**Background**

Hosting and storage firms rent rack space by the unit of height. They need a 1U rack server for two large processors, sold as a barebone: the buyer adds processors, coolers, memory, drives and cards. We plan 3,000 a year.

**Goals**

- Two SP5 processors of up to 400 W, each with one DDR5 module on all twelve memory channels.
- At least 160 TB on 2.5-inch drives of 15.36 TB, 15 mm thick.
- One full-height PCIe x16 card, up to 240 mm long, 75 W and 0.5 kg, and one low-profile card of 25 W.
- Drives and power supplies changed without tools while running; a drive comes free with at most 20 N of finger force.
- 1,500 W day and night, inlet air at 10 to 35 °C, warming by at most 20 K even with one fan stopped.
- One supply carries everything if the other fails.
- Mechanical parts within 300 euros a server, tooling spread over three years.

**Constraints**

- EIA-310 rack: 44.45 mm per unit, 482.6 mm over the ears, holes 465.1 mm apart, 450 mm between posts. At most 950 mm behind the post face, handles included.
- Our slide rails have keyholes for 7 mm stud heads, 270, 480 and 715 mm behind the posts.
- At most 17 kg with coolers and cables, before drives, memory and cards.
- CRPS supplies, 185 x 73.5 x 40 mm, on 200 to 240 V.
- The drive connector (SFF-8639) takes 25 N to part, over 4 mm.
- A shut drive front withstands a 100 N pull, an open drive handle 45 N.
- One RJ45, two USB A and one VGA port at the rear.
- IEC 62368-1 for safety, CISPR 32 class A for radio noise.
- We assemble and test in house. Local suppliers offer machining, casting, moulding, extrusion, laser cutting, punching, stamping, wire forming, die cutting, coating, circuit boards and catalogue parts.

**Design reasoning**

## What 44.45 mm leaves

The supply sets the height. Floor 1.0, supply 40, play 0.3, cage roof 1.0, its stiffening bead 0.5 and cover 1.0 add up to 43.8 mm, so the body is 43.85 high. In 1.2 mm sheet the same stack is 44.4, which leaves 0.05 mm to the next server. Sheet of 1.5 mm also breaks the mass limit: about 0.82 m² of pan and covers x 0.5 mm x 7.85 = 3.2 kg more. The chassis sheet is therefore 1.0 mm galvanised steel, stiffened by shallow beads.

The pan is 440 wide. Rail studs standing 4.5 mm out of each wall make 449 between posts 450 apart.

## Loads and heat

- Air: 1,500 W / (1.15 kg/m³ x 1,005 J/kgK x 20 K) = 65 l/s.
- Power: a 1,600 W supply delivers 1,600 / 12 = 133 A, so the mainboard needs full copper planes.
- Drives: 25 N to part a connector, 100 N on a shut front, 45 N on an open lever.

## Placing the large pieces

| Choice | Taken | Alternative, and why it loses |
|---|---|---|
| Processors | side by side, 202 apart | in line: a second 144 mm memory bank makes 861 + 144 = 1,005 mm, over 950 |
| Drives | two rows of six | two rows of five: 10 x 15.36 = 154 TB, under 160 |
| Fans | a row between drives and mainboard | at the rear: the supplies take 155 mm, ports and card brackets the rest |
| Drive trays | folded steel, 0.4 | moulded, 1 mm walls: even in a 73 mm column, 0.35 mm left for four gaps |

Side by side, two socket frames (186 mm) and 24 memory slots at 8.2 pitch (197 mm) take 383 of the 438 mm between the walls. Both processors get air that the other hasn't heated.

## Six drives across 438 mm

Each column may take 73 mm, and a drive is 69.85 wide. The bay pitch is 72.2, with back-to-back partition walls of 0.4 mm steel. That leaves 71.4 for a 71 mm tray, whose inside is 70.2. Each wall is the same above and below its middle, so one stamping serves both hands. Lanced tabs and folded ledges guide the trays with 0.3 mm of play in height.

A tray upside down must not reach the connector. One of its two turned-up noses is 10 mm longer and passes the backplane only through an opening on the correct side.

Screws from below would hold a drive, but a new one would then take a screwdriver. Instead, two 2 mm pins welded into the tray's rear dimples stand 2 mm up in the drive's own screw holes. In the bay, the tabs and ledges above reach 1.6 mm over the drive's edges and let it rise only 0.7, so it can't leave the pins. The connector's 25 N at the tip of a single pin bends it with 25 x 2 / 0.785 = 64 MPa, which stainless steel bears easily. Outside the bay, the drive lifts off by hand. The front dimples keep plain holes, for screws if a server travels with its drives.

## Freeing a drive with one finger

A direct pull would need 25 N, over the limit. A lever across the tray front turns on a pin; its nose bears on the partition's edge about 11 mm from the pin, while the finger pulls at about 42. That takes 25 x 11 / 42 = 6.5 N, and I allow 8 with friction. At 40 degrees the nose has moved the tray 5 mm, past the connector's 4.

On closing, a heel on the lever enters a window in the partition and draws the tray home. Shut, the heel reaches 0.7 mm into the 0.4 mm wall, so it still spans the wall's thickness when the tray sits 0.2 to the side. At 100 N the bearing stress is 100 / (0.4 x 6) = 42 MPa. The weakest section is the 2.4 mm strip in front of the window: even with rigid ends it bends with 100 x 7 / 12 / 0.384 = 152 MPa. DX51D guarantees no yield strength, so the walls need a grade that does.

A sliding button overlaps the lever's tip by 1.8 mm and travels 2.6. Its spring, at 0.9 N/mm, presses with 2.3 N at rest and 4.7 N at full travel. The lever is glass-filled nylon, as it carries the pulls; bezel and button are PC-ABS.

## Moving the air

Only 40 mm fans fit the height. Eight counter-rotating units, 56 long, give 8 x 17.5 = 140 l/s in free air. Through drives, coolers and cards I estimate 75 l/s with one stopped, a rise of 17 K. Rubber mounts drop into slots in a folded bracket. Foam closes the gaps beside the outer fans, slotted for the cables.

## Cards that lie flat

A full-height card is 111 mm tall, so it must lie down on a riser. The mainboard is cut away under it from 276 mm in front of the rear panel's face, enough for 240 mm. A second riser takes the low-profile card and an inner card on two posts. Each cage carries its own slot frame, so riser, card and bracket lift out together. A side pin leads the cage from 13.9 mm above its seat; the fingers engage only in the last 7.75.

## Materials and processes

At 3,000 a year, large sheet parts don't justify progressive dies. Trays, at 36,000, do, and the small walls and slot blanks need only small ones. This split serves the cost aim. The local suppliers don't list welding: a source for welding the drive pins and the long cage's slot frame is still to be found.

| Pieces | Material | Process | What it asks |
|---|---|---|---|
| Pan, roof, covers, cages, slot frames, fan bracket, rear panel, divider, card retainer | galvanised steel 1.0 | turret punch, press brake where folded; the roof's ring bead and lap are pressed | one gauge, radius 0.8, reliefs at folds |
| Bay and end walls | galvanised steel 0.4 | progressive die | forms from one strip |
| Trays; slot blanks | stainless 304, 0.4; 0.8 | progressive die, deburred | webs at least one thickness |
| Drive pins | stainless 304 | turned, then welded into the trays | a head that fits under the dimple |
| Tray earth springs | stainless 301, 0.15 | progressive die | flat blank, two arms |
| Front frame, bezels, buttons | PC-ABS V0 | injection moulding | draft, slides for cross holes |
| Levers; lifting straps | PA6-GF30 V0; PA6 V0 | injection moulding | cored thick places |
| Lever springs; button springs | stainless 301; spring steel | wound from wire | preload |
| Ears | aluminium 6063-T6 | sawn extrusion, drilled, powder-coated | one section |
| Film, labels; fan foam | PC; foam | steel-rule die | flat outlines |
| Boards | FR4 | laminated, placed, reflowed | room round screws |

Bought: supplies, fans, sockets, connectors, light pipes, rivets, clinched standoffs, studs and captive thumb screws.

## Order of assembly

1. Press the hardware into the pan; stick down film and bumpers.
2. Rivet in bay walls, roof, fan bracket, supply cage and rear panel; floor and cage hold the divider by its tenons.
3. Fit the control board, front frame and ears.
4. Hang the backplane on the bay walls' hooks and screw its cover on.
5. Drop in the fans; add the foam.
6. Slide the mainboard's ports into the rear panel and screw it down.
7. Seat the risers, push in the trays with levers open, then the supplies.
8. Slide the cover forward and tighten its two thumb screws.

## Check against the brief

| Target | Verdict |
|---|---|
| Rack fit | met: 43.85 high, 482.6 over the ears, holes 465.1, body 449 |
| Depth 950 | met: 861 to the supplies' tabs |
| Slide rails | met: 7 mm studs at 270, 480 and 715 |
| CRPS supplies, 200 to 240 V | size met: bays 74.3 wide, 40.3 high; specified for 230 V only, so the supplier must confirm 1,600 W at 200 V |
| 17 kg | 14.9 estimated; to be weighed |
| Processors and memory | places met: 2 sockets, 24 slots; electrically open, see below |
| 160 TB | places met: 184 TB; drive signals open |
| Cards | room met; signals and the 75 W and 25 W feeds open; support of a 0.5 kg card to be worked out |
| Rear ports | places met; USB signals open |
| Drive freed within 20 N | met by calculation: about 8 N, 5 mm |
| 100 N and 45 N pulls | to be tested, once the bay walls' steel grade is chosen |
| 20 K with one fan stopped | 17 K estimated; to be tested; processor and supply temperatures at 35 °C inlet aren't worked out yet |
| One supply carries 1,500 W | rating met at 230 V: 1,600 W; holding the load to 1,500 W open, as the limit's lines aren't laid out, see below; limit and changeover to be tested |
| Tool-free drives and supplies | met: drives lift off two pins, supplies have latches; changing them while running to be tested |
| Safety, radio noise | to be tested; V0 plastics, perforated tray fronts, earth springs and a cover gasket serve them |
| 300 euros | not costed, quotes needed; punched large parts, stamped repeated parts and catalogue units serve it |

Weak spots I accept or leave open:

- The memory, PCIe and USB lanes, the clocks, the processors' small supply rails, the cards' feeds and the power limit's lines to supplies and processors still have to be laid out. The 400 W core supply is sized by sum only.
- Processors, cards (the inner one taken at 25 W) and fans at their ceilings take 800 + 125 + 296 = 1,221 W. Memory, drives and board then have 379 W before one supply is full. Twelve drives of up to 25 W would take 300 of that, which leaves too little for 24 memory modules, so the board's controller must read the supplies' output and lower the processors' power limit whenever the server would pass 1,500 W; it can't until the lines for this are laid out. With the modules taken at 10 W each, all but processors and board take 125 + 296 + 300 + 240 = 961 W. That leaves 539 W for these two, so a full server under full load runs the processors well below 400 W each. This stays open: their limit must be shown to go that low, and the buyers asked whether it suits them.
- Outside its bay a drive lies loose on its two pins, so a tray must be carried level. Unless buyers agree to that, the tray needs a catch worked by hand.
- Cooling needs the cover on. The cover and its gasket also hold the risers down.
- The lower full-height opening has no connector; it serves the second bracket of a double-width card.
- The rail studs leave only 0.5 mm a side at the posts, which the pan's width tolerance must not use up.

design.py (build123d, millimetres) builds the pieces and their assembly, and ends with product, the parts list, where each made piece names the folder of its shop programs. Its other words: bodies: what moves as one, the first standing still; joins: how the copies of a body hold; joints: a tree, each at 0 in the pose drawn; flexible: thin and springy; stops: copies that meet at the end of a range; followers: pushed along until they touch; springs: their two ends; cables: drawn only; order: each copy with the way it comes from, and how far; show: about six seconds of the product at work; set: formed after fitting; beside: lies by the product; yearly: how many are made in a year; spec: the ratings, loads, sizes and flows of such a product; tools: tool points with their payload. Part 1 of 3:

FILE: design.py
"""x runs from the rack posts to the rear, y = 0 is the middle."""
from math import cos, radians, sin, tan

from build123d import *


# Chassis
LENGTH, HEIGHT, SIDE = 842.5, 43.85, 220
T, R = 1.0, 0.8  # chassis sheet and its inside bend radius
RELIEF = 1.5
TOP = HEIGHT - T  # underside of roof and covers
WALL_H = TOP - R
FRONT, ROOF_END, COVER_START, REAR, LIP_END = 3.5, 139.4, 183, 826, 833
SKIRT_SIDE, SKIRT = SIDE + 0.2 + T, 14  # the covers' skirts lap the walls
RIVET_HOLE, SINK_D, SINK_CONE = 2.5, 4.6, 120
COLLAR_H = 1.1  # tapped M3 collars
CLINCH_HOLE, PIN_D, CLINCH_TIGHT = 4.2, 3, 0.08
VENT, VENT_PITCH = 4, 6.1
BEAD_H = 0.6
RAIL_STUDS = [(x, HEIGHT / 2) for x in (270, 480, 715)]
LOCK_X, LOCK_Z, LOCK_TRAVEL = (198, 346, 504, 712), 36, 8  # cover pins in J slots
THUMB_Z, POST_Y, CORNER_Y, CORNER_REACH = 35.5, 97, 211, 19.5
EARTH_Z = 14
STRIP_SCREW = (174, 35.5)
RING_OUT, RING_IN = (77, 116, 404, 14), (81, 94, 374, 9)  # roof bead: middle x, length, width, corner
STRIP_BEAD = (162, 402, 13)
LAP_W, LAP_DROP, ROOF_LAP, COVER_LAP, JOGGLE = 434, T + 0.05, 3.8, 5, 12  # roof and cover reach under the backplane cover
ROOF_SKIRT_X, SKIRT_RIVETS = 32, [(x, 35) for x in (40, 125)]  # they tie the walls to the drive cage, behind the ears
FLOOR_BEAD = (8, 2)  # beads across the floor carry the mainboard's weight to the walls
FLOOR_BEADS = [*[(x, -186, 186) for x in (287, 346, 360, 502, 533)], (332, -186, -14), (332, 20, 186), *[(x, -186, 96) for x in (560, 574, 588)]]
PAN_END, PAN_LIP, POST_SPAN = 837, 4.5, (82, 103)
GASKET, GASKET_AT = (5, 254, 1.6), (821, 72)  # under the cover, it presses on the riser cages

# Rack ears: EIA-310 19 inch, 1U
EAR_SPAN, EAR_HOLES, EAR_HEIGHT, EAR_HOLE_PITCH = 482.6, 465.1, 43.6, 15.875
EAR_T, EAR_FLANGE, EAR_FIN, EAR_LEG = 4, 2, 11, 30
EAR_SCREWS = [(20, HEIGHT / 2 + z) for z in (-11, 11)]
FERRULE_HOLE, KNOB_D, KNOB_H = {5: 7, 3: 5.5}, {5: 15, 3: 11}, {5: 24, 3: 14}  # thumb screws, by thread

# Drive bays: 2.5 inch drives to SFF-8201, 15 thick
THIN, THIN_R = 0.4, 0.4
BAY_PITCH, BAY_SHIFT, TRAY_PITCH = 72.2, -2, 17.5
BAY_Y = [BAY_SHIFT + (k - 2.5) * BAY_PITCH for k in range(6)]
MID_Z = HEIGHT / 2
TRAY_Z = [MID_Z + THIN / 2 - TRAY_PITCH, MID_Z + THIN / 2]
WALL_RIVETS, END_RIVETS, RIVET_IN = (13, 68.5, 118.5), (22, 71.5, 121.5), 4.75
TAB_WIDTHS, TAB_REACH = (10, 30, 18), 9
LEDGES, LEDGE_REACH = ((30, 51), (89, 107)), 2.8
GUIDE_X, GUIDE_LANCE = (14, 42, 70, 104), (10, 2.6)
BACKPLANE_X, BACKPLANE_T = 143.6, 2
BACKPLANE_HOOKS, BACKPLANE_NECK, BACKPLANE_HEAD, BACKPLANE_DROP = (-14, 14), 2.5, (3, 7), 3
TRAY_END, TRAY_OVERRUN, STOP_LANCE = 140.6, 0.4, (10, 2)
TRAY_W, TRAY_H = 71, 16.8
TRAY_FLOOR_END, SKI_Y, SKI_W, SKI = 137, 31.4, 5.8, (25, 2.6)  # turned-up noses lead the tray onto its guides
SKI_X = {-1: 138, 1: 148}  # the long one passes the backplane only if the tray is the right way up
DRIVE_END = BACKPLANE_X - 4
DRIVE_HOLES = [(DRIVE_END - x, y * 61.72 / 2) for x in (14, 90.6) for y in (-1, 1)]
DIMPLE_D, DIMPLE_H, DIMPLE_HOLE = 4.6, 1, 3.2
DRIVE_PIN_D, DRIVE_PIN_H = 2, 2  # pins in the rear dimples enter the drive's screw holes; the bay walls' tabs and ledges keep it down
SPRING_T, SPRING_R, SPRING_H, SPRING_Y = 0.15, 0.6, 15.4, 33.9  # the tray's earth spring
SPRING_ARM = ((76, 5.2), (28, 1))  # angle and length of its arm and tip; it is drawn 0.2 into the bay wall
BEZEL_W, BEZEL_H, BEZEL_D, BEZEL_WALL, WEB_X = 70.2, TRAY_H, 21, 1.4, 11.7
BEZEL_Z, BEZEL_BOX = TRAY_H / 2, 68.4  # its middle over the tray's underside; its width behind the web
BEZEL_SCREW_Y, DRAFT = 23, 0.6
FACE_X, PLATE_T, LEVER_D, LEVER_H, LEVER_RIB = -1.5, 3, 7.3, 13.6, 3
PIVOT, LEVER_OPEN = (7.5, 25), 40
NOSE_R, NOSE_X, EJECT = 12, 8.5, 5.1  # the nose bears on the bay wall's edge and prises the tray out; open, its flank lies at NOSE_X
HEEL_X, HEEL_Y, HEEL_H, HEEL_WINDOW = (6, 8.4), 36.4, 6, (26, 16.2)  # the heel draws the tray home by 5.8
LEVER_TIP, CATCH, HUB_R, HUB_TOP, SEAT_Z = -16.8, 2.2, 3, 3.2, 5.7
LEVER_SLOTS, LEVER_SLOT = [(12 - 4.1 * k, 0) for k in range(7)], (2.9, 10.6)
BUTTON_Y, BUTTON_PIN, BUTTON_TRAVEL, BUTTON_TAIL, PEG_X = (-26.5, -17.2), (8.7, -18.7), 2.6, 4.3, 7.3
TRAY_PIN_D, TRAY_PIN_HOLE = 2.5, 2.46
LENS_Y, LENS_Z, LENS_D, FIBRE_D, FIBRE_Y = -31.4, 4.8, 2, 0.75, {1: -24, -1: -27}  # light pipes: fault above, activity below
BUTTON_SPRING = {"wire": 0.4, "outer": 4, "active_coils": 6, "free_length": 9.8}
BUTTON_SPRING_L = BEZEL_W / 2 - BEZEL_WALL + BUTTON_Y[0]
WIRE, COIL_R, COIL_PITCH, COIL_START, COIL_ANGLE, COIL_LEGS = 0.4, 1.6, 0.45, 150, 1562, (8.8, 5.5)

# Front frame and control board
FRAME_T, FRAME_BAR, FRAME_PITCH = 3, 4.4, BAY_PITCH / 12
FRAME_X = FRONT - FRAME_T
KEY_Y, LAMP_Y, LAMP_Z, LAMP_D = (-143, -183), (-159, -163.5, -168, -172.5, -197, -204), 2.8, 1.6
TAG_Y, TAG_W, TAG_REACH = 142, 38, 5
CONTROL_T, CONTROL_SCREWS, CONTROL_HOLE, CONTROL_DIMPLE = 0.8, [(17, -163), (17, -201)], 2.2, (4.6, 0.7)  # screwed from below
CONTROL_Z = T + CONTROL_DIMPLE[1]
CLIP_Y, CLIP_Z, CLIP = -1.25, 18.5, (1.6, 1.6, 14.6)  # the frame's clips catch behind the bay walls' first tabs

# Backplane
BACKPLANE_W, BACKPLANE_H = 437.6, 41.5
BACKPLANE_GUIDES, BACKPLANE_GUIDE = BAY_Y[0::5] + BAY_Y[2:4], (20, BACKPLANE_T + 0.2, 2.5)
BACKPLANE_POWER = [(BAY_Y[k] - 15, 18) for k in (4, 1)]  # clear of the bay walls
PLUG_Y, PLUG_OVER_TRAY = -4.8, THIN + DIMPLE_H + 3.5  # SFF-8223: a drive's plug lies off its centre line
STRIP_POSTS = [(BACKPLANE_X + BACKPLANE_T + 2.2, y) for y in (-198, -66, 66, 198)]

# Fans: 40 x 56, holes 32 apart
FAN, FAN_L, FAN_HOLES, FAN_PITCH, FAN_X, FAN_Z = 40, 56, 32, 43.2, 209.5, 22.4
FAN_Y, FOAM, CABLE_WAY = [k * FAN_PITCH for k in range(-4, 5) if k], 10, (206, 214, 6)  # the foam's slot: from y, to y, above z
FAN_CORNERS = [(y * FAN_HOLES / 2, z * FAN_HOLES / 2) for y in (-1, 1) for z in (-1, 1)]
BRACKET_X, BRACKET_END, BRACKET_W = FAN_X - T - 0.6, 276, 394
BRACKET_RIVETS = [(271, k * 95) for k in range(-2, 3)] + [(223, k * 3.5 * FAN_PITCH) for k in (-1, 1)]
MOUNT_NECK, FAN_REST_X, FAN_REST = 3.5, 267, (36, 3.5)  # fans drop into slots, and their rear buffers onto lances

# Mainboard
BOARD_Z, BOARD_T, BOARD_FRONT, BOARD_REAR, BOARD_SIDE = 4, 2, 283, 822.5, 213
BOARD_TOP = BOARD_Z + BOARD_T
BOARD_OUTLINE = [(BOARD_FRONT, -BOARD_SIDE), (638, -BOARD_SIDE), (638, -51), (660, -51), (660, -58), (BOARD_REAR, -58), (BOARD_REAR, 102),
                 (550, 102), (550, BOARD_SIDE), (BOARD_FRONT, BOARD_SIDE)]  # notched for the guide pin and for a long card
BOARD_SCREWS = [(320, 14), (320, -8), (320, -189), (309, 202), (520, -18), (517, -66), (610, 40), (707, 39), (604, -68),
                (607, -205), (544, 205), (707, -44), (800, -44), (800, 80)]
FILM_T, FILM_END = 0.25, 810
CPU_X, CPU_MID, CPU_PITCH = 433.5, 3, 202
CPU_Y = [CPU_MID + CPU_PITCH / 2, CPU_MID - CPU_PITCH / 2]
SOCKET_FIELD, SOCKET_FRAME = (76, 72), (120, 93)  # SP5
SOCKET_SCREWS = [(x * 52, y * 25) for x in (-1, 1) for y in (-1, 1)]
SOCKET_HINGE, SOCKET_BOSS, LOAD_FRAME_OPEN = (55, 6.5), (4.4, BOARD_T - 0.1), 105
DIMM_PITCH, DIMM_L, LATCH_PIVOT = 8.2, 144, (68.5, 2.5)  # DDR5, for modules 133.35 long
DIMM_Y = sorted(CPU_MID + s * (first + k * DIMM_PITCH) for s in (-1, 1) for first in (5, 159) for k in range(6))
BUMPERS = [(CPU_X + x, CPU_MID + y) for x in (-50, 50) for y in (-180, 0, 180)]  # under the memory slots
FAN_HEADERS = [(304, y) for y in (-171, -143, -92, -6, 33, 94, 140, 166)]
POWER_HEADERS = [(304, 188), (339, -196)]
CONTROL_HEADER = (304, -201)
DATA_PLUGS = [(519, 32, 90), (534, 16, 90), (582, -37, 0), (588, -186, 0)]  # x, y, turn
WIDE_PLUGS = [(570, -64, 0), (570, -205, 0)]

# Supplies: CRPS 185 x 73.5 x 40
PSU_L, PSU_W, PSU_H, PSU_PLAY, PSU_END, PSU_CARD_Z = 185, 73.5, 40, 0.4, REAR, 8.5
PSU_Y = (-178.75, -100.25)
PSU_X = PSU_END - PSU_L
PSU_FAN_Y, INLET = 20 - PSU_W / 2, (17.5, 23)
PSU_HINGE, PSU_HOOK, PSU_PRESS = (-45, 36.5), (-12, -7), 4.5
PSU_ROOF = T + PSU_H + 0.3 + T
PSU_SIDES = (PSU_Y[0] - PSU_W / 2 - PSU_PLAY - T, PSU_Y[1] + PSU_W / 2 + PSU_PLAY + T)
DIVIDER_Y = PSU_Y[0] + PSU_W / 2 + PSU_PLAY
DIVIDER_RIBS, DIVIDER_RIB = [(722, z) for z in (11, 31)], (140, 3, PSU_Y[1] - PSU_Y[0] - PSU_W - 2 * PSU_PLAY - T)
TENON, ROOF_TENONS, FLOOR_TENONS = 4, [677 + 20.5 * k for k in range(5)], (655, 730, 805)
PSU_BEADS, PSU_BEAD_W, PSU_BEAD_H = [(649, 815, -77), (649, 759, -125), (649, 815, -157), (649, 759, -204)], 12, 0.5
PSU_DIMPLES = [(x, y) for x in (693, 721) for y in (-100, -182)]
PSU_WALL_RIVETS, PSU_PAD_D = [(665, 22), (795, 22)], 7
PSU_FOOT_RIVETS = [(x, -56) for x in (660, 735, 785)]
PSU_TONGUES, PSU_PIP = [(745, y + k) for y in (-100, -181) for k in (-9.5, 9.5)], (1.5, 0.33)  # their pips earth the supplies
PSU_PIPS = [(x - 2.5, y) for x, y in PSU_TONGUES]
PSU_KEY = (10, 12.5)  # this tab stops the card edge of a supply that is upside down

# Rear panel and slot blanks: PCIe brackets 120 and 79.2 x 18.42, slots 20.32 apart
CAGE_TOP = 41.6
BLANK_T, BLANK_W, BLANK_TIP, BLANK_TAB = 0.8, 18.42, 10.2, 12
TALL_L, TALL_SEAT, TALL_Z = 120, 204.2, (10.6, 10.6 + 20.32)
LOW_L, LOW_SEAT, LOW_Z = 79.2, -53.6, 29.5
BLANK_SCREW_X, BLANK_NOTCH, BLANK_EAR = REAR - T + 5.08, BLANK_W / 2, (-6.4, 11.4)  # the tab's notch lies at the bracket's edge
PORT_H, PORT_START, TALL_PORT, LOW_PORT = 12.1, 4, 96.5, 59.5  # the windows leave a card room to slide into its slot
TALL_SLIT = 86  # in the bar between the tall windows
HOOK, HOOK_H = (4, 6), T + BLANK_T + 0.1
PEG, PEG_AT = (2, 0.6), (REAR + 8, BLANK_EAR[0] - 1.1)  # the upper bracket's tab stands on a half-sheared peg
TALL_HOOKS, LOW_HOOKS = [(TALL_SEAT - TALL_L + 4, z - 4.8) for z in TALL_Z], [(LOW_SEAT + LOW_L - 4, LOW_Z - 4.8)]
LOW_FOOT, LOW_RIVETS, PANEL_END = LOW_Z - 10, [(820, 1), (820, -42)], 83.2
PANEL_FEET, PANEL_RIVETS = [(11, 24), (47, 76)], [(820, y) for y in (17.5, 53, 70)]  # clear of the ports' pins
PANEL_TIES = [(819, 8), (819, 34)]  # rivets to the supply cage
PANEL_VENT, PANEL_PITCH = 2.8, 3.85
STACK_Y, RJ45_Z, USB_Z = 35, 31.3, (10, 18.6)
VGA, DISPLAY, REAR_KEYS = (0, 12.3), (-34, 11.2), [(-48.5, 10), (-21, 10)]
KNOCKOUT_Y, KNOCKOUT_Z = (57, 71.4), 21.6

# Risers: PCIe x16, boards 1.57
RISER_T, STANDOFF = 1.57, 4
SLOT_L, SLOT_W, SLOT_H, SLOT_DEPTH, FINGER_L, KEY_AT = 89, 7.5, 11.25, 7.75, 85, 12.5
CARD_SLOT_X, FINGER_FOOT = REAR - 90, BOARD_TOP + SLOT_H - SLOT_DEPTH
LONG_WALL, MID_WALL = 90.2, 10  # the walls' faces away from their boards
LONG_FINGERS_X, MID_FINGERS_X = CARD_SLOT_X, 643
LONG_SCREWS, MID_SCREWS = [(655, 26), (784, 26)], [(570, 28), (684, 35)]
LONG_SLOT_Z, LOW_SLOT_Z, INNER_SLOT = 36.7, 23.7, (MID_FINGERS_X, 24.8)
CAGE_PIN, GUIDE_PIN, GUIDE_PIN_L = (537.5, 30), (648.5, 30), 10  # each riser is led by a pin before its fingers touch
CARD_POSTS, CARD_POST_L = [(722, 83), (722, 29)], 16  # the inner card is screwed to them
LONG_TAPS = [(547, 156), (572, 156), (558, 106), (584, 106)]
MID_HOLES = [(600, 4), (649, 4), (649, -49), (740, 31), (778, 75)]
LONG_BEADS = [(817.5, 141, 88, 7, 90)]  # x, y, length, width, turn
MID_BEADS = [(735, -42, 146, 8, 0), (666, -24.5, 20, 8, 90), (804, -23, 23, 8, 90),
             (757.5, 52, 28, 6, 0), (742, 66, 15, 6, 90), (773, 39, 13, 6, 90)]  # parted at their corners
MID_PAD = (624, -25, 42, 40, 4)
STRAP_W, STRAP_T, STRAP_NECK = 14, 1, 10
LONG_STRAP, MID_STRAP = (802, 141, 84), (736, -13, 108)  # x, y, between the slots
LABEL_W, LABEL_T, SHORT_LABEL, LONG_LABEL = 5.5, 0.2, 52, 91

X, Y, Z = Vector(1, 0, 0), Vector(0, 1, 0), Vector(0, 0, 1)
CUT = Mode.SUBTRACT


# ---- Features. Each works on the piece that is being built.

def level(z):
    """Sketch plane (x, y), facing up."""
    return Plane.XY.offset(z)


def cross(x):
    """Sketch plane (y, z), facing the rear."""
    return Plane.YZ.offset(x)


def side(y):
    """Sketch plane (x, z), facing -y."""
    return Plane.XZ.offset(-y)


def block(xs, ys, zs, mode=Mode.ADD):
    with Locations(tuple(sum(span) / 2 for span in (xs, ys, zs))):
        Box(*(abs(b - a) for a, b in (xs, ys, zs)), mode=mode)


def slab(plane, points, depth, mode=Mode.ADD, corner=0, **more):
    with BuildSketch(plane) as outline:
        Polygon(*points, align=None)
        if corner:
            fillet(outline.vertices(), corner)
    extrude(outline.sketch, depth, dir=plane.z_dir, mode=mode, **more)


def rounds(plane, points, d, depth, mode=Mode.ADD, **more):
    with BuildSketch(plane) as circles:
        with Locations(*points):
            Circle(d / 2)
    extrude(circles.sketch, depth, mode=mode, **more)


def pads(plane, points, length, width, depth, mode=Mode.ADD, corner=0, **more):
    with BuildSketch(plane) as shapes:
        with Locations(*points):
            RectangleRounded(length, width, corner) if corner else Rectangle(length, width)
    extrude(shapes.sketch, depth, mode=mode, **more)


def holes(plane, points, d, depth=T):
    rounds(plane.offset(-depth), points, d, 2 * depth, CUT)


def windows(plane, points, length, width, corner=0, depth=T):
    pads(plane.offset(-depth), points, length, width, 2 * depth, CUT, corner)


def grid(x, y, nx, ny, pitch, pitch_y=None):
    """nx by ny points about x, y."""
    return [(x + (i - (nx - 1) / 2) * pitch, y + (j - (ny - 1) / 2) * (pitch_y or pitch)) for i in range(nx) for j in range(ny)]


def turned(points):
    """A half section (radius, z), revolved about z."""
    with BuildSketch(Plane.XZ) as section:
        Polygon(*points, align=None)
    revolve(section.sketch, Axis.Z)


def flange(start, length, out, up, reach, t=T, r=R):
    """Folds a length of the sheet's edge toward up, between reliefs. start is the lower end of the outer corner."""
    along = Vector(*map(abs, out.cross(up)))
    middle = Vector(start) + along * length / 2
    with BuildSketch(Plane(middle, x_dir=out, z_dir=up)) as room:
        Rectangle(r + t, length, align=(Align.MAX, Align.CENTER))
        with GridLocations(0, length + RELIEF, 1, 2):
            Rectangle(r + 2 * t, RELIEF, align=(Align.MAX, Align.CENTER))
    extrude(room.sketch, t, mode=CUT)
    with BuildSketch(Plane(middle, x_dir=out, z_dir=out.cross(up)).offset(-length / 2)) as section:
        with Locations((-r - t, r + t)):
            Circle(r + t)
            Circle(r, mode=CUT)
            Rectangle(r + t, r + t, align=(Align.MIN, Align.MAX), mode=Mode.INTERSECT)
        with Locations((0, r + t)):
            Rectangle(t, reach - r - t, align=(Align.MAX, Align.MIN))
    extrude(section.sketch, length)


def emboss(face, points, length, width, h, corner=None, turn=0, t=T):
    """A bead, pad or dimple that stands h out of the face, against its plane's normal if negative; the sizes are its flat's."""
    way, slope = (1 if h > 0 else -1), abs(h)
    for plane, mode in ((face, Mode.ADD), (face.offset(-way * t), CUT)):
        with BuildSketch(plane) as foot:
            with Locations(*points):
                if corner:
                    RectangleRounded(length + 2 * slope, width + 2 * slope, corner + slope, turn)
                elif length == width:
                    Circle(width / 2 + slope)
                else:
                    SlotOverall(length + 2 * slope, width + 2 * slope, turn)
        extrude(foot.sketch, slope, dir=face.z_dir * way, taper=45, mode=mode)


def strip(plane, length, bends, t, r):
    """Sheet that runs on from the plane's origin along its x, t thick toward its y, through bends (angle toward y, flat length behind it)."""
    here = plane
    for angle, reach in bends:
        way = 1 if angle > 0 else -1
        axis = Axis(here.from_local_coords((0, r + t if angle > 0 else -r)), here.z_dir * way)
        with BuildSketch(Plane(here.origin, x_dir=here.y_dir, z_dir=here.x_dir)) as section:
            Rectangle(t, length, align=(Align.MIN, Align.CENTER))
        revolve(section.sketch, axis, abs(angle))
        start = axis.position + (here.origin - axis.position).rotate(Axis((0, 0, 0), axis.direction), abs(angle))
        ahead = here.x_dir.rotate(Axis((0, 0, 0), axis.direction), abs(angle))
        pads(Plane(start, ahead, here.z_dir), [(reach / 2, t / 2)], reach, t, length / 2, both=True)
        here = Plane(start + ahead * reach, ahead, here.z_dir)


def collars(face, points, way=1):
    """Tapped collars drawn out of the face."""
    rounds(face, points, 3 + T, way * COLLAR_H)
    holes(face, points, 3, 1.5)


def countersinks(face, points, way=1):
    """Holes for flush rivets in a face that looks along (or against) its plane's normal."""
    holes(face, points, RIVET_HOLE)
    with BuildSketch(face) as mouths:
        with Locations(*points):
            Circle(SINK_D / 2)
    extrude(mouths.sketch, 0.65, dir=face.z_dir * -way, taper=SINK_CONE / 2, mode=CUT)

def lance(at, toward, up, size, t=T, step=0):
    """A tab cut on three sides, its root at `at` in the sheet's middle: it stands up, or steps up and runs on."""
    width, length = size
    plane = Plane(at, x_dir=toward, z_dir=toward.cross(up)).offset(-width / 2)
    pads(plane, [(length / 2, 0)], length, t, width, CUT)
    if step:
        middle = [(0, 0), (step, step), (length - 0.41 * step, step)]
        slab(plane, [(x, z - t / 2) for x, z in middle] + [(x, z + t / 2) for x, z in middle[::-1]], width)
    else:
        pads(plane, [(0, length / 2)], t, length, width)


# ---- Chassis

def bay_walls():
    """(y of its back, the way it faces, its rivets' x) for each of the twelve walls, the two end walls last."""
    inner = [(y + way * BAY_PITCH / 2, -way, WALL_RIVETS) for way, ys in ((1, BAY_Y[:-1]), (-1, BAY_Y[1:])) for y in ys]
    return inner + [(BAY_Y[0] - BAY_PITCH / 2, 1, END_RIVETS), (BAY_Y[-1] + BAY_PITCH / 2, -1, END_RIVETS)]


CAGE_RIVETS = [(x, y + way * RIVET_IN) for y, way, xs in bay_walls() for x in xs]
FLOOR_RIVETS = BRACKET_RIVETS + PSU_FOOT_RIVETS + PANEL_RIVETS
POST_X, CORNER_X = LIP_END + 0.2, LENGTH - T
POST_SCREWS = [(POST_Y, THUMB_Z), (POST_Y, EARTH_Z)]
CORNER_NUT = (CORNER_Y - 3, EARTH_Z)

def make_pan():
    left, right = POST_SPAN
    with BuildPart() as pan:
        slab(level(0), [(FRONT, -SIDE), (REAR, -SIDE), (REAR, left), (POST_X, left), (POST_X, right + RELIEF), (PAN_END, right + RELIEF),
                        (PAN_END, SIDE), (FRONT, SIDE)], T)
        flange((FRONT, -SIDE, 0), REAR - FRONT, -Y, Z, WALL_H)
        flange((FRONT, SIDE, 0), PAN_END - FRONT, Y, Z, WALL_H)
        flange((POST_X, left, 0), right - left, X, Z, CAGE_TOP)  # the rear panel's flange backs this post
        flange((PAN_END, right + RELIEF, 0), 92, X, Z, PAN_LIP)
        block((PAN_END, CORNER_X), (SIDE - T, SIDE), (4, CAGE_TOP))
        flange((CORNER_X, SIDE, 4), CAGE_TOP - 4, X, -Y, CORNER_REACH)
        # Floor
        countersinks(level(0), CAGE_RIVETS + FLOOR_RIVETS, -1)
        holes(level(0), BOARD_SCREWS, CLINCH_HOLE)
        windows(level(0), [(x, DIVIDER_Y + T / 2) for x in FLOOR_TENONS], TENON + 0.2, T + 0.2)
        d, h = CONTROL_DIMPLE
        emboss(level(T), CONTROL_SCREWS, d, d, h)
        holes(level(T), CONTROL_SCREWS, CONTROL_HOLE)
        width, h = FLOOR_BEAD
        for x, y0, y1 in FLOOR_BEADS:
            emboss(level(T), [(x, (y0 + y1) / 2)], y1 - y0, width, h, turn=90)
        length, gap, h = BACKPLANE_GUIDE
        for y in BACKPLANE_GUIDES:
            for way in (-1, 1):
                lance((BACKPLANE_X + BACKPLANE_T / 2 + way * (gap + T) / 2, y, T / 2), X * way, Z, (length, h + T / 2))
        # Walls
        for way in (-1, 1):
            outer = side(way * SIDE)
            holes(outer, [*RAIL_STUDS, *EAR_SCREWS, STRIP_SCREW], CLINCH_HOLE)
            holes(outer, SKIRT_RIVETS, RIVET_HOLE)
            windows(outer, [(x + LOCK_TRAVEL / 2, LOCK_Z) for x in LOCK_X], LOCK_TRAVEL + 4, PIN_D + 0.4)
            windows(outer, [(x + LOCK_TRAVEL, LOCK_Z + 4) for x in LOCK_X], 4, 8)
        countersinks(side(-SIDE), PSU_WALL_RIVETS)
        holes(side(SIDE), [CAGE_PIN], PIN_D)
        # Rear post and corner
        holes(cross(POST_X), POST_SCREWS, CLINCH_HOLE)
        vents = [(y, z) for y, _ in grid(POST_Y, 0, 2, 1, PANEL_PITCH) for z in (7, 21, 25)] + grid(87.5, 22.4, 1, 9, PANEL_PITCH)
        windows(cross(POST_X), vents, PANEL_VENT, PANEL_VENT)
        holes(cross(CORNER_X), [CORNER_NUT, (CORNER_Y, THUMB_Z)], CLINCH_HOLE)
    return pan.part


def roof_bead(z):
    """The ring-shaped bead and the rear lap, sunk from the level z."""
    step, end = ROOF_END - LAP_DROP, ROOF_END + ROOF_LAP
    with BuildPart() as sunk:
        for (x, length, width, corner), taper, mode in ((RING_OUT, 45, Mode.ADD), (RING_IN, -45, CUT)):
            pads(level(z), [(x, 0)], length, width, -BEAD_H, mode, corner, taper=taper)
        slab(side(LAP_W / 2), [(step, z), (ROOF_END, z - LAP_DROP), (end, z - LAP_DROP), (end, z)], LAP_W)
    return sunk.part


def make_roof():
    end, edge = ROOF_END - LAP_DROP, SIDE + T
    with BuildPart() as roof:
        block((FRONT + 0.2, end), (0.2 - SIDE, SIDE - 0.2), (TOP, HEIGHT))
        block((ROOF_SKIRT_X, end), (-edge, edge), (TOP, HEIGHT))
        block((end, ROOF_END + ROOF_LAP), (-LAP_W / 2, LAP_W / 2), (TOP, HEIGHT))
        for way in (-1, 1):
            flange((ROOF_SKIRT_X, way * edge, HEIGHT), end - ROOF_SKIRT_X, Y * way, -Z, SKIRT)
            holes(side(way * edge), SKIRT_RIVETS, RIVET_HOLE)
        add(roof_bead(TOP))
        add(roof_bead(HEIGHT), mode=CUT)
        countersinks(level(HEIGHT), CAGE_RIVETS)
    return roof.part


def make_bay_wall(rivets=WALL_RIVETS, hooks=BACKPLANE_HOOKS):
    """Its back lies on y = 0; it is the same above and below z = 0, so that it serves for both hands."""
    edge, tab, behind = TRAY_PITCH + THIN / 2, MID_Z - T, BACKPLANE_X + BACKPLANE_T + 0.2
    with BuildPart() as wall:
        block((FRONT, BACKPLANE_X - 0.2), (0, THIN), (-edge, edge))
        for x, width in zip(rivets, TAB_WIDTHS):
            block((x - width / 2, x + width / 2), (0, THIN), (-tab, tab))
        for z in hooks:  # the backplane hangs behind their heads
            block((TRAY_END, behind), (0, THIN), (z - BACKPLANE_NECK / 2, z + BACKPLANE_NECK / 2))
            pads(side(THIN), [(behind + BACKPLANE_HEAD[0] / 2, z)], *BACKPLANE_HEAD, THIN)
        for way in (-1, 1):
            for x, width in zip(rivets, TAB_WIDTHS):
                flange((x - width / 2, 0, way * tab), width, Z * way, Y, TAB_REACH, THIN, THIN_R)
            for start, end in LEDGES:
                flange((start, 0, way * edge), end - start, Z * way, Y, LEDGE_REACH, THIN, THIN_R)
            holes(level(way * tab), [(x, RIVET_IN) for x in rivets], RIVET_HOLE)
            lance((TRAY_END + TRAY_OVERRUN + THIN / 2, THIN / 2, way * TRAY_PITCH / 2), -X, Y, STOP_LANCE, THIN)
        for x in GUIDE_X:
            lance((x, THIN / 2, 0), Z, Y, GUIDE_LANCE, THIN)
        windows(side(0), grid(HEEL_X[0] + 3.4, 0, 1, 2, TRAY_PITCH), 7, HEEL_H + 1)
    return wall.part


def make_end_wall():
    with BuildPart() as wall:
        add(make_bay_wall(END_RIVETS, ()))
        holes(side(0), [(x, way * (z - MID_Z)) for x, z in SKIRT_RIVETS for way in (-1, 1)], 4.4)  # room for the skirt's rivets
    return wall.part


def make_backplane_cover():
    start, end = ROOF_END + 0.3, COVER_START - 0.3
    x, length, width = STRIP_BEAD
    with BuildPart() as strip:
        block((start, end), (-SKIRT_SIDE, SKIRT_SIDE), (TOP, HEIGHT))
        for way in (-1, 1):
            flange((start, way * SKIRT_SIDE, HEIGHT), end - start, Y * way, -Z, SKIRT)
            holes(side(way * SKIRT_SIDE), [STRIP_SCREW], 3.4)
        emboss(level(TOP), [(x, 0)], length, width, -BEAD_H, turn=90)
        holes(level(HEIGHT), STRIP_POSTS, CLINCH_HOLE)
    return strip.part


COVER_BEAD = (817, 209, 30, 5)  # beside the cards' tabs


def make_cover():
    lip, (x, y, length, width) = POST_X + T, COVER_BEAD
    slope = (LAP_DROP - (2 * R + T) * (1 - cos(radians(JOGGLE)))) / sin(radians(JOGGLE))
    root = COVER_START + LAP_DROP / tan(radians(JOGGLE))
    with BuildPart() as cover:
        slab(level(TOP), [(COVER_START, -SKIRT_SIDE), (REAR, -SKIRT_SIDE), (REAR, -60), (lip, -60), (lip, 20), (REAR, 28), (REAR, 76),
                          (lip, 84), (lip, CORNER_Y - 7), (LENGTH, CORNER_Y - 7), (LENGTH, CORNER_Y + 7), (PAN_END, CORNER_Y + 7),
                          (PAN_END, SKIRT_SIDE), (COVER_START, SKIRT_SIDE)], T)
        flange((COVER_START, -SKIRT_SIDE, HEIGHT), REAR - COVER_START, -Y, -Z, SKIRT)
        flange((COVER_START, SKIRT_SIDE, HEIGHT), PAN_END - COVER_START, Y, -Z, SKIRT)
        block((COVER_START, root), (-SKIRT_SIDE, SKIRT_SIDE), (HEIGHT - SKIRT, HEIGHT), CUT)
        strip(Plane((root, 0, TOP), -X, Y), LAP_W, ((-JOGGLE, slope), (JOGGLE, COVER_LAP)), T, R)
        flange((lip, -52, HEIGHT), 68, X, -Z, 5)
        flange((lip, POST_Y - 7, HEIGHT), 107, X, -Z, 5)
        block((POST_X, lip), (POST_Y - 7, POST_Y + 7), (HEIGHT - SKIRT, HEIGHT - 5))
        flange((LENGTH, CORNER_Y - 7, HEIGHT), 14, X, -Z, SKIRT)
        holes(cross(lip), [(POST_Y, THUMB_Z)], FERRULE_HOLE[3])
        holes(cross(LENGTH), [(CORNER_Y, THUMB_Z)], FERRULE_HOLE[3])
        for way in (-1, 1):
            holes(side(way * SKIRT_SIDE), [(x, LOCK_Z) for x in LOCK_X], PIN_D)
        emboss(level(TOP), [(x, y)], length, width, -BEAD_H)
        fields = [(196, 0, 2, 63), (782, -57.5, 10, 2), (782, 27.5, 10, 7), (782, 89, 10, 2)]
        windows(level(HEIGHT), [p for field in fields for p in grid(*field, VENT_PITCH)], VENT, VENT)
    return cover.part


def make_cover_gasket():
    with BuildPart() as gasket:
        pads(level(TOP), [GASKET_AT], *GASKET[:2], -GASKET[2])
    return gasket.part


EAR_TIP = EAR_SPAN / 2 - SIDE
EAR_SECTION = [(FRAME_X - 0.1, 0), (EAR_LEG, 0), (EAR_LEG, EAR_T), (0, EAR_T), (0, EAR_TIP), (-EAR_FLANGE, EAR_TIP), (-EAR_FLANGE, 1.3),
               (-EAR_FIN, 1.3), (-EAR_FIN, -1.2), (FRAME_X - 0.1, -1.2)]
EAR_HOLE_Y = EAR_HOLES / 2 - SIDE
EAR_RACK_HOLE, EAR_LEG_HOLE, EAR_SINK, EAR_FIN_HOLE = 5.5, 4.5, 6.8, (-6, 10, 4)


def make_ear():
    """y = 0 lies on the wall, z = 0 is the middle of the U. The fin keeps the front frame in."""
    x, z, d = EAR_FIN_HOLE
    with BuildPart() as ear:
        slab(level(0), EAR_SECTION, EAR_HEIGHT / 2, both=True)
        holes(cross(0), grid(EAR_HOLE_Y, 0, 1, 2, 2 * EAR_HOLE_PITCH), EAR_RACK_HOLE, EAR_FLANGE)
        holes(cross(0), [(EAR_HOLE_Y, 0)], FERRULE_HOLE[5], EAR_FLANGE)
        holes(side(0), [(x, -z), (x, z)], d, 1.5)
        with Locations(*[Pos(x, EAR_T, z - MID_Z) * Rot(-90, 0, 0) for x, z in EAR_SCREWS]):
            CounterSinkHole(EAR_LEG_HOLE / 2, EAR_SINK / 2, EAR_T, 90)
    return ear.part


FRAME_CLIPS = [(y + BAY_PITCH / 2, MID_Z + way * CLIP_Z) for y in BAY_Y[:-1] for way in (-1, 1)]


def make_front_frame():
    rear = cross(FRONT)
    with BuildPart() as frame:
        block((FRAME_X, FRONT), (-SIDE + 0.1, SIDE - 0.1), (0, HEIGHT))
        pads(rear, [(BAY_SHIFT + 0.9, MID_Z)], 6 * BAY_PITCH + 1.2, HEIGHT - 2 * FRAME_BAR, -FRAME_T, CUT)
        pads(rear, grid(BAY_SHIFT + CLIP_Y + 7 * FRAME_PITCH, FRAME_BAR - 1.1, 58, 1, FRAME_PITCH), 4.4, 2.4, -FRAME_T, CUT)  # the clips stand between them
        pads(rear, [(y, FRAME_BAR - 1.4) for y in KEY_Y], 5, 3.4, -FRAME_T, CUT)
        rounds(rear, [(y, LAMP_Z) for y in LAMP_Y], LAMP_D, -FRAME_T, CUT)
        pads(cross(FRAME_X), [(TAG_Y, 0.7)], TAG_W, 1.4, -TAG_REACH, taper=DRAFT)  # the asset tag's lip is fixed
        width, height, length = CLIP
        for y, z in FRAME_CLIPS:
            pads(rear, [(y + CLIP_Y, z)], width, height, length + 2.4, taper=DRAFT)
            slab(level(z - 0.6), [(FRONT + length + x, y + b) for x, b in ((0, CLIP_Y), (0, THIN), (0.5, THIN), (2.4, CLIP_Y + 0.5), (2.4, CLIP_Y))], 1.2)
    return frame.part


# ---- Drive tray. Its y = 0 is the middle of the bay, z = 0 the tray's underside or the middle of the bezel.

def make_tray():
    start, half = BEZEL_D + 2, TRAY_W / 2
    with BuildPart() as tray:
        slab(level(0), [(BEZEL_D, -33), (start, -33), (start, -half), (TRAY_FLOOR_END, -half), (TRAY_FLOOR_END, half), (start, half), (start, 33),
                        (BEZEL_D, 33)], THIN)
        for way in (-1, 1):
            flange((start, way * half, 0), TRAY_FLOOR_END - start, Y * way, Z, TRAY_H, THIN, THIN_R)
            slab(side(way * (half - THIN / 2)), [(TRAY_FLOOR_END, 2.6), (TRAY_END, 2.6), (TRAY_END, TRAY_H - 1.6), (TRAY_FLOOR_END, TRAY_H)], THIN / 2, both=True)
            block((TRAY_FLOOR_END, SKI_X[way]), (way * SKI_Y - SKI_W / 2, way * SKI_Y + SKI_W / 2), (0, THIN))
            strip(Plane((SKI_X[way], way * SKI_Y, 0), X, -Y), SKI_W, [SKI], THIN, THIN_R)
        flange((BEZEL_D, -33, 0), 66, -X, Z, TRAY_H, THIN, THIN_R)
        windows(cross(BEZEL_D), grid(0, BEZEL_Z, 8, 3, 4.9, 4.6), 4.1, 3.8)  # the shield against radio noise
        windows(cross(BEZEL_D), grid(0, BEZEL_Z, 2, 2, 59, 6.7), 5, 5.9)
        holes(cross(BEZEL_D), grid(0, BEZEL_Z, 2, 1, 2 * BEZEL_SCREW_Y), 2.4)
        windows(level(0), [(87, 0)], 60, 46, 5)
        emboss(level(THIN), DRIVE_HOLES, DIMPLE_D, DIMPLE_D, DIMPLE_H, t=THIN)
        holes(level(DIMPLE_H), DRIVE_HOLES, DIMPLE_HOLE)
    return tray.part


def make_drive_pin():
    """Its head is welded to the underside of a dimple, z = 0."""
    r, fit, top = DRIVE_PIN_D / 2, DIMPLE_HOLE / 2 - 0.05, THIN + DRIVE_PIN_H
    with BuildPart() as pin:
        turned([(0, -0.6), (2.1, -0.6), (2.1, 0), (fit, 0), (fit, THIN - 0.05), (r, THIN - 0.05), (r, top - 0.3), (r - 0.3, top), (0, top)])
    return pin.part


def make_tray_spring():
    """Clamped between bezel and shield. Its arms press on the bay walls, earth the tray and centre it."""
    with BuildPart() as spring:
        pads(cross(BEZEL_D), [(0, 0)], 2 * SPRING_Y, SPRING_H, -SPRING_T)
        for way in (-1, 1):
            strip(Plane((BEZEL_D, way * SPRING_Y, 0), Y * way, Z * way), SPRING_H, SPRING_ARM, SPRING_T, SPRING_R)
        windows(cross(BEZEL_D), [(0, 0)], 39, 13)
        windows(cross(BEZEL_D), grid(0, 0, 2, 1, 59), 5.6, 13)
        holes(cross(BEZEL_D), grid(0, 0, 2, 1, 2 * BEZEL_SCREW_Y), 2.4)
    return spring.part


def heel_room(mode):
    y, x = HEEL_WINDOW
    pads(cross(x), [(y + 6, 0)], 12, HEEL_H + 0.6, -5, mode, taper=-DRAFT)


def make_bezel():
    web, back, end, (px, py) = cross(WEB_X), WEB_X + BEZEL_WALL, BEZEL_D - SPRING_T, PIVOT
    inner_h, seat = BEZEL_H - 2 * BEZEL_WALL, BEZEL_H / 2 - 0.5 - SEAT_Z
    bosses, seats = grid(0, 0, 2, 1, 2 * BEZEL_SCREW_Y), (-SEAT_Z - seat / 2, SEAT_Z + seat / 2)
    with BuildPart() as bezel:
        pads(web, [(0, 0)], BEZEL_W, BEZEL_H, -WEB_X, taper=DRAFT)
        pads(web, [(0, 0)], BEZEL_BOX, BEZEL_H, end - WEB_X, taper=DRAFT)
        pads(web, [(BEZEL_WALL, 0)], BEZEL_W, inner_h, -WEB_X, CUT, taper=-DRAFT)  # open at the hinge
        pads(cross(0), [(BEZEL_WALL, 0)], BEZEL_W, inner_h + 1.4, 0.8, CUT, taper=45)  # leads the lever in
        pads(cross(back), [(0, 0)], BEZEL_BOX - 2 * BEZEL_WALL, inner_h, end - back, CUT, taper=-DRAFT)
        pads(web, [(py, z) for z in seats], 7, seat, px - HUB_R - WEB_X, taper=DRAFT)  # seats for the pivot pin
        pads(web, [(py + 6.4, z) for z in seats], 7, seat, NOSE_X - WEB_X, taper=DRAFT)  # the open lever's nose lies on these
        rounds(cross(back), bosses, 4.8, end - back, taper=DRAFT)
        rounds(cross(end), bosses, 1.8, -7.4, CUT)
        pads(web, grid(2.5, 0, 3, 1, 12), 10.8, inner_h - 1.6, BEZEL_WALL, CUT)
        heel_room(CUT)
        holes(web, grid(LENS_Y, 0, 1, 2, 2 * LENS_Z), LENS_D - 0.09, BEZEL_WALL)
        holes(level(0), [PIVOT, BUTTON_PIN], TRAY_PIN_HOLE, BEZEL_H)
    return bezel.part

def make_lever():
    back, deep, (px, py) = FACE_X + PLATE_T, FACE_X + LEVER_D, PIVOT
    lip, top, flank = back + 0.1, LEVER_H / 2, NOSE_X - px
    shut = lambda x, y: tuple(Vector(PIVOT) + Vector(x, y).rotate(Axis.Z, LEVER_OPEN))[:2]  # a point of the open lever
    shoulder, nose = (FACE_X, py + (NOSE_R ** 2 - (px - FACE_X) ** 2) ** 0.5), shut(flank, (NOSE_R ** 2 - flank ** 2) ** 0.5)
    with BuildPart() as lever:
        with BuildSketch():
            with BuildLine():
                Polyline(nose, shut(flank, 6), (back, py + 2.5), (back, 15), (deep, 15), (deep, LEVER_TIP), (lip + 3, LEVER_TIP),
                         (lip + 0.8, LEVER_TIP - CATCH), (lip, LEVER_TIP - CATCH), (lip, LEVER_TIP), (FACE_X, LEVER_TIP), shoulder)
                RadiusArc(shoulder, nose, NOSE_R)
            make_face()
        extrude(amount=top, dir=Z)
        draft(lever.faces().filter_by(Plane.XY, reverse=True), Plane.XY, DRAFT)
        slab(side(16), [(deep - 1.5, top), (deep, top - 0.9), (deep, top)], 40, CUT)  # lead-in
        rounds(level(top), [(0.9, py + 5.4)], 2.2, HEEL_H / 2 - top, CUT, taper=DRAFT)  # cores the nose
        mirror(about=Plane.XY)
        slab(level(0), [(back - 1, 14), (deep - 0.5, 14), (px + 1, py - 2), (px, py + 7), (back - 1, py + 7)], LEVER_RIB / 2, both=True)
        slab(level(0), [(px - 2.5, py), (HEEL_X[0], py + 7), (HEEL_X[0], HEEL_Y), (HEEL_X[1], HEEL_Y), (px + 2.5, py)], HEEL_H / 2, both=True)
        for reach in (HUB_TOP, 0.1 - SEAT_Z):  # the spring lies above the hub
            rounds(level(0), [PIVOT], 2 * HUB_R, reach, taper=DRAFT)
        holes(level(0), [PIVOT], TRAY_PIN_D + 0.15, LEVER_H)
        pads(cross(FACE_X), LEVER_SLOTS, *LEVER_SLOT, LEVER_D + 0.1, CUT, taper=DRAFT)
        pads(cross(FACE_X), grid(20, 0, 3, 1, 3), 1.2, LEVER_SLOT[1], 0.5, CUT)
    return lever.part

def make_button():
    """It slides on its pin and on its tail, 12 apart; the lever's tip lies on its foot."""
    (right, left), (px, py), back = BUTTON_Y, BUTTON_PIN, FACE_X + PLATE_T
    foot, rear, end = FACE_X + LEVER_D + 0.1, WEB_X - 0.1, py + BUTTON_TRAVEL + 2.6
    with BuildPart() as button:
        slab(level(0), [(FACE_X - 1, right), (FACE_X - 1, right + 1.4), (FACE_X, right + 2), (FACE_X, left - 1.9), (FACE_X + 1.9, left), (back, left),
                        (back, LEVER_TIP - CATCH - 0.3), (foot, LEVER_TIP - CATCH - 0.3), (foot, end), (rear, end), (rear, right)], LEVER_H / 2)
        with BuildSketch():
            with Locations((px, py + BUTTON_TRAVEL / 2)):
                SlotOverall(BUTTON_TRAVEL + TRAY_PIN_D + 0.05, TRAY_PIN_D + 0.2, 90)
            with Locations((2.6, -23), (8, -23.2)):
                RectangleRounded(3.6, 3.4, 1)
        extrude(amount=LEVER_H / 2, mode=CUT)
        draft(button.faces().filter_by(Plane.XY, reverse=True), Plane.XY, DRAFT)
        block((rear - 1.8, rear), (right - BUTTON_TAIL, right + 0.5), (0, 3))  # the tail, between the light pipes
        mirror(about=Plane.XY)
        rounds(side(right + 0.2), [(PEG_X, 0)], 2.8, 3.7)  # the spring's peg
    return button.part


def make_activity_pipe(way=-1):
    """A lens on an optical fibre, which runs under the drive to its lamp on the backplane."""
    back, floor = WEB_X + BEZEL_WALL, THIN + FIBRE_D / 2 - BEZEL_Z
    lens, bend = (back, LENS_Y, way * LENS_Z), (38, FIBRE_Y[way], floor)
    with BuildPart() as pipe:
        with BuildLine() as path:
            Spline(lens, bend, tangents=(X, X))
        with BuildSketch(Plane(lens, z_dir=X)):
            Circle(FIBRE_D / 2)
        sweep(path=path.line)
        rounds(cross(bend[0]), [bend[1:]], FIBRE_D, BACKPLANE_X - 1.8 - bend[0])
        rounds(cross(back), [lens[1:]], LENS_D, 0.5 - back)
    return pipe.part


def make_fault_pipe():
    return make_activity_pipe(1)


def make_button_spring():
    with BuildPart() as spring:
        rounds(level(0), [(0, 0)], BUTTON_SPRING["outer"], BUTTON_SPRING_L)
        holes(level(0), [(0, 0)], BUTTON_SPRING["outer"] - 2 * BUTTON_SPRING["wire"], BUTTON_SPRING_L)
    return spring.part


def lever_spring_path():
    with BuildLine() as path:
        coil = Helix(COIL_PITCH, COIL_PITCH * COIL_ANGLE / 360, COIL_R, lefthand=True)
        Line(coil @ 0 + Y * COIL_LEGS[0], coil @ 0)
        Line(coil @ 1, coil @ 1 - Y.rotate(Axis.Z, -COIL_ANGLE) * COIL_LEGS[1])
    return path.wire()


def make_lever_spring():
    path = lever_spring_path()
    with BuildPart() as spring:
        for edge in path.edges():
            with BuildSketch(Plane(edge @ 0, z_dir=edge % 0)):
                Circle(WIRE / 2)
            sweep(path=edge, is_frenet=True)
    return spring.part


# ---- Fans

def make_fan_bracket():
    wall, (w, h, corner) = cross(BRACKET_X), (38, 35, 11)
    with BuildPart() as bracket:
        block((BRACKET_X, BRACKET_END), (-BRACKET_W / 2, BRACKET_W / 2), (T, 2 * T))
        flange((BRACKET_X, -BRACKET_W / 2, T), BRACKET_W, -X, Z, TOP - T)  # the cover lies on it, clear of the fans
        windows(wall, [(y, FAN_Z) for y in FAN_Y], w, h, corner + 5)
        low, high = (FAN_Z + way * FAN_HOLES / 2 - MOUNT_NECK / 2 for way in (-1, 1))
        for z in (low, high):  # the lower slots open into the windows
            windows(wall, [(y + way * FAN_HOLES / 2, z + 7) for y in FAN_Y for way in (-1, 1)], MOUNT_NECK, 14)
        for y in FAN_Y:
            lance((FAN_REST_X, y, 1.5 * T), -X, Z, FAN_REST)
        holes(level(T), BRACKET_RIVETS, RIVET_HOLE)
    return bracket.part


def make_fan():
    """Two stages on one stator; the axis is x, and the inlet lies at x = 0."""
    with BuildPart() as fan:
        rounds(cross(0), [(0, 0)], FAN - 0.4, FAN_L)
        for x, length in ((0, 4), (FAN_L / 2 - 4, 8), (FAN_L - 4, 4)):
            pads(cross(x), [(0, 0)], FAN, FAN, length, corner=2)
        holes(cross(0), [(0, 0)], FAN - 2.2, FAN_L)
        holes(cross(0), FAN_CORNERS, 3.5, 4)
        rounds(cross(FAN_L / 2 - 3), [(0, 0)], 22, 6)
        for w, h in ((FAN - 1, 1.2), (1.2, FAN - 1)):
            pads(cross(FAN_L / 2 - 3), [(0, 0)], w, h, 6)
        rounds(cross(8), [(0, 0)], 3, FAN_L - 16)
        rounds(cross(FAN_L), FAN_CORNERS, 3, 5, taper=8)  # the rubber buffers
    return fan.part


def make_inlet_rotor(blades=5, pitch=35):
    with BuildPart() as rotor:
        with BuildSketch(*[Plane(origin=(0, 0, 0), x_dir=(0, 0, 1), z_dir=(cos(a), sin(a), 0)) for a in
                           (radians(360 * k / blades) for k in range(blades))]):
            Rectangle(20, 0.8, rotation=pitch)
        extrude(amount=17.4)
        Cylinder(11, 22)
        Cylinder(1.55, 22, mode=CUT)
    return rotor.part


def make_outlet_rotor():
    return make_inlet_rotor(3, -35)


def make_fan_mount():
    """Pulled through the fan's flange on the bench; its neck (z = 0 to 1) slides into the bracket."""
    gap = FAN_X - BRACKET_X
    with BuildPart() as mount:
        turned([(0, -1.2), (2.6, -1.2), (2.6, 0), (1.75, 0), (1.75, T), (2.4, T), (2.4, gap), (1.75, gap), (1.75, gap + 4), (2.4, gap + 4),
                (1, gap + 8), (0, gap + 8)])
    return mount.part


def make_fan_foam():
    """Stuck to an outer fan, it shuts the way between fan and wall round the cables. Its x is the product's y, its y the height."""
    (a, b, z), fan, wall, top = CABLE_WAY, FAN_Y[-1] + FAN / 2, SIDE - T, FAN_Z + FAN / 2
    with BuildPart() as foam:
        slab(level(0), [(fan, 2 * T), (wall, 2 * T), (wall, top), (b, top), (b, z), (a, z), (a, top), (fan, top)], FOAM / 2, both=True)
    return foam.part


# ---- Supplies. A supply's origin lies under the middle of its rear face.

def make_supply_cage():
    outer, inner = PSU_SIDES
    start, end = PSU_X + 0.5, REAR
    with BuildPart() as cage:
        block((start, end), PSU_SIDES, (PSU_ROOF - T, PSU_ROOF))
        for y, way in ((outer + 3, -1), (PSU_Y[1] - PSU_W / 2 - 1, 1)):  # notches over the fans
            block((764, end), (y, PSU_Y[way > 0] + 6), (PSU_ROOF - T, PSU_ROOF), CUT)
        block((764, end), (outer, outer + 3), (PSU_ROOF - T, PSU_ROOF), CUT)
        flange((start, outer, PSU_ROOF), 764 - start, -Y, -Z, PSU_ROOF - T - 1)
        block((764, end), (outer, outer + T), (T + 1, PSU_ROOF - 4))
        flange((start, inner, PSU_ROOF), end - start, Y, -Z, PSU_ROOF - T)
        block((795 + RELIEF, end), (inner - T, inner), (T, T + 1), CUT)
        flange((start, inner - T, T), 795 - start, -Z, Y, 12)
        holes(level(T), PSU_FOOT_RIVETS, RIVET_HOLE)
        emboss(side(outer), PSU_WALL_RIVETS, PSU_PAD_D, PSU_PAD_D, SIDE - T + outer)
        holes(side(T - SIDE), PSU_WALL_RIVETS, RIVET_HOLE)
        latch_window(inner)
        countersinks(side(inner - T), PANEL_TIES)
        holes(side(inner), [GUIDE_PIN], PIN_D)
        width, reach = PSU_KEY
        for y in PSU_Y:
            block((PSU_X - 1.5, start), (y - width / 2, y + width / 2), (PSU_ROOF - T, PSU_ROOF))
            flange((PSU_X - 1.5, y - width / 2, PSU_ROOF), width, -X, -Z, reach)
        for x0, x1, y in PSU_BEADS:
            emboss(level(PSU_ROOF), [((x0 + x1) / 2, y)], x1 - x0, PSU_BEAD_W, PSU_BEAD_H)
        emboss(level(PSU_ROOF), PSU_DIMPLES, 4, 4, PSU_BEAD_H)
        windows(level(PSU_ROOF), [(x, DIVIDER_Y + T / 2) for x in ROOF_TENONS], TENON + 0.2, T + 0.2)
        with BuildSketch(level(PSU_ROOF)):  # tongues
            with Locations(*PSU_TONGUES):
                Rectangle(13, 7)
                with Locations((1.2, 0)):
                    Rectangle(13, 4.6, mode=CUT)
        extrude(amount=-T, mode=CUT)
        d, h = PSU_PIP
        emboss(level(PSU_ROOF - T), PSU_PIPS, d, d, -h)
        holes(level(PSU_ROOF), [(758, -67.8), (821.5, -80), (821.5, -168)], 2.5)
    return cage.part


def latch_window(y):
    windows(side(y), [(PSU_END + sum(PSU_HOOK) / 2 - 0.1, T + PSU_H / 2)], PSU_HOOK[1] - PSU_HOOK[0] + 1.4, 11)


def make_supply_divider():
    face = side(DIVIDER_Y + T)
    with BuildPart() as divider:
        block((PSU_X + 0.5, REAR), (DIVIDER_Y, DIVIDER_Y + T), (T, PSU_ROOF - T))
        pads(face, [(x, PSU_ROOF - T / 2) for x in ROOF_TENONS] + [(x, T / 2) for x in FLOOR_TENONS], TENON, T, T)
        length, width, h = DIVIDER_RIB
        emboss(face, DIVIDER_RIBS, length, width, -h)
        latch_window(DIVIDER_Y)
    return divider.part


def make_supply():
    with BuildPart() as supply:
        block((-PSU_L, 0), (-PSU_W / 2, PSU_W / 2), (0, PSU_H))
        block((-28, 0), (-PSU_W / 2, PSU_FAN_Y + 20), (0, PSU_H), CUT)
        pads(cross(0), [INLET], 23, 31, -22, CUT)
        block((PSU_HINGE[0], 0), (31, PSU_W / 2), (11, 29), CUT)
        pads(cross(-PSU_L), grid(0, 26, 10, 4, 7, 6), 5.5, 4.5, 3, CUT)
        pads(level(PSU_H), grid(-49, -9, 1, 3, 1, 9), 12, 5.5, -0.5, CUT)
        rounds(cross(0), [(19, 4), (31, 4)], 4.5, -1.5, CUT)
    return supply.part


def make_supply_contacts():
    """CRPS card edge, 2 x 25."""
    with BuildPart() as card:
        pads(cross(-PSU_L), [(0, PSU_CARD_Z)], 64, RISER_T, -11)
    return card.part


def make_supply_fan():
    with BuildPart() as fan:
        block((-28, 0), (PSU_FAN_Y - 20, PSU_FAN_Y + 20), (0, PSU_H))
        rounds(cross(0), [(PSU_FAN_Y, 20)], 37, -20, CUT)
        rounds(cross(-20), [(PSU_FAN_Y, 20)], 20, 19.5)
        pads(level(PSU_H), grid(-13, PSU_FAN_Y, 1, 2, 1, 24), 9, 6, -2, CUT)
        with BuildSketch(level(28)):  # the handle, folded up
            with Locations((2, PSU_FAN_Y)):
                RectangleRounded(24, 40, 3)
                RectangleRounded(20, 36, 1, mode=CUT)
        extrude(amount=4)
    return fan.part
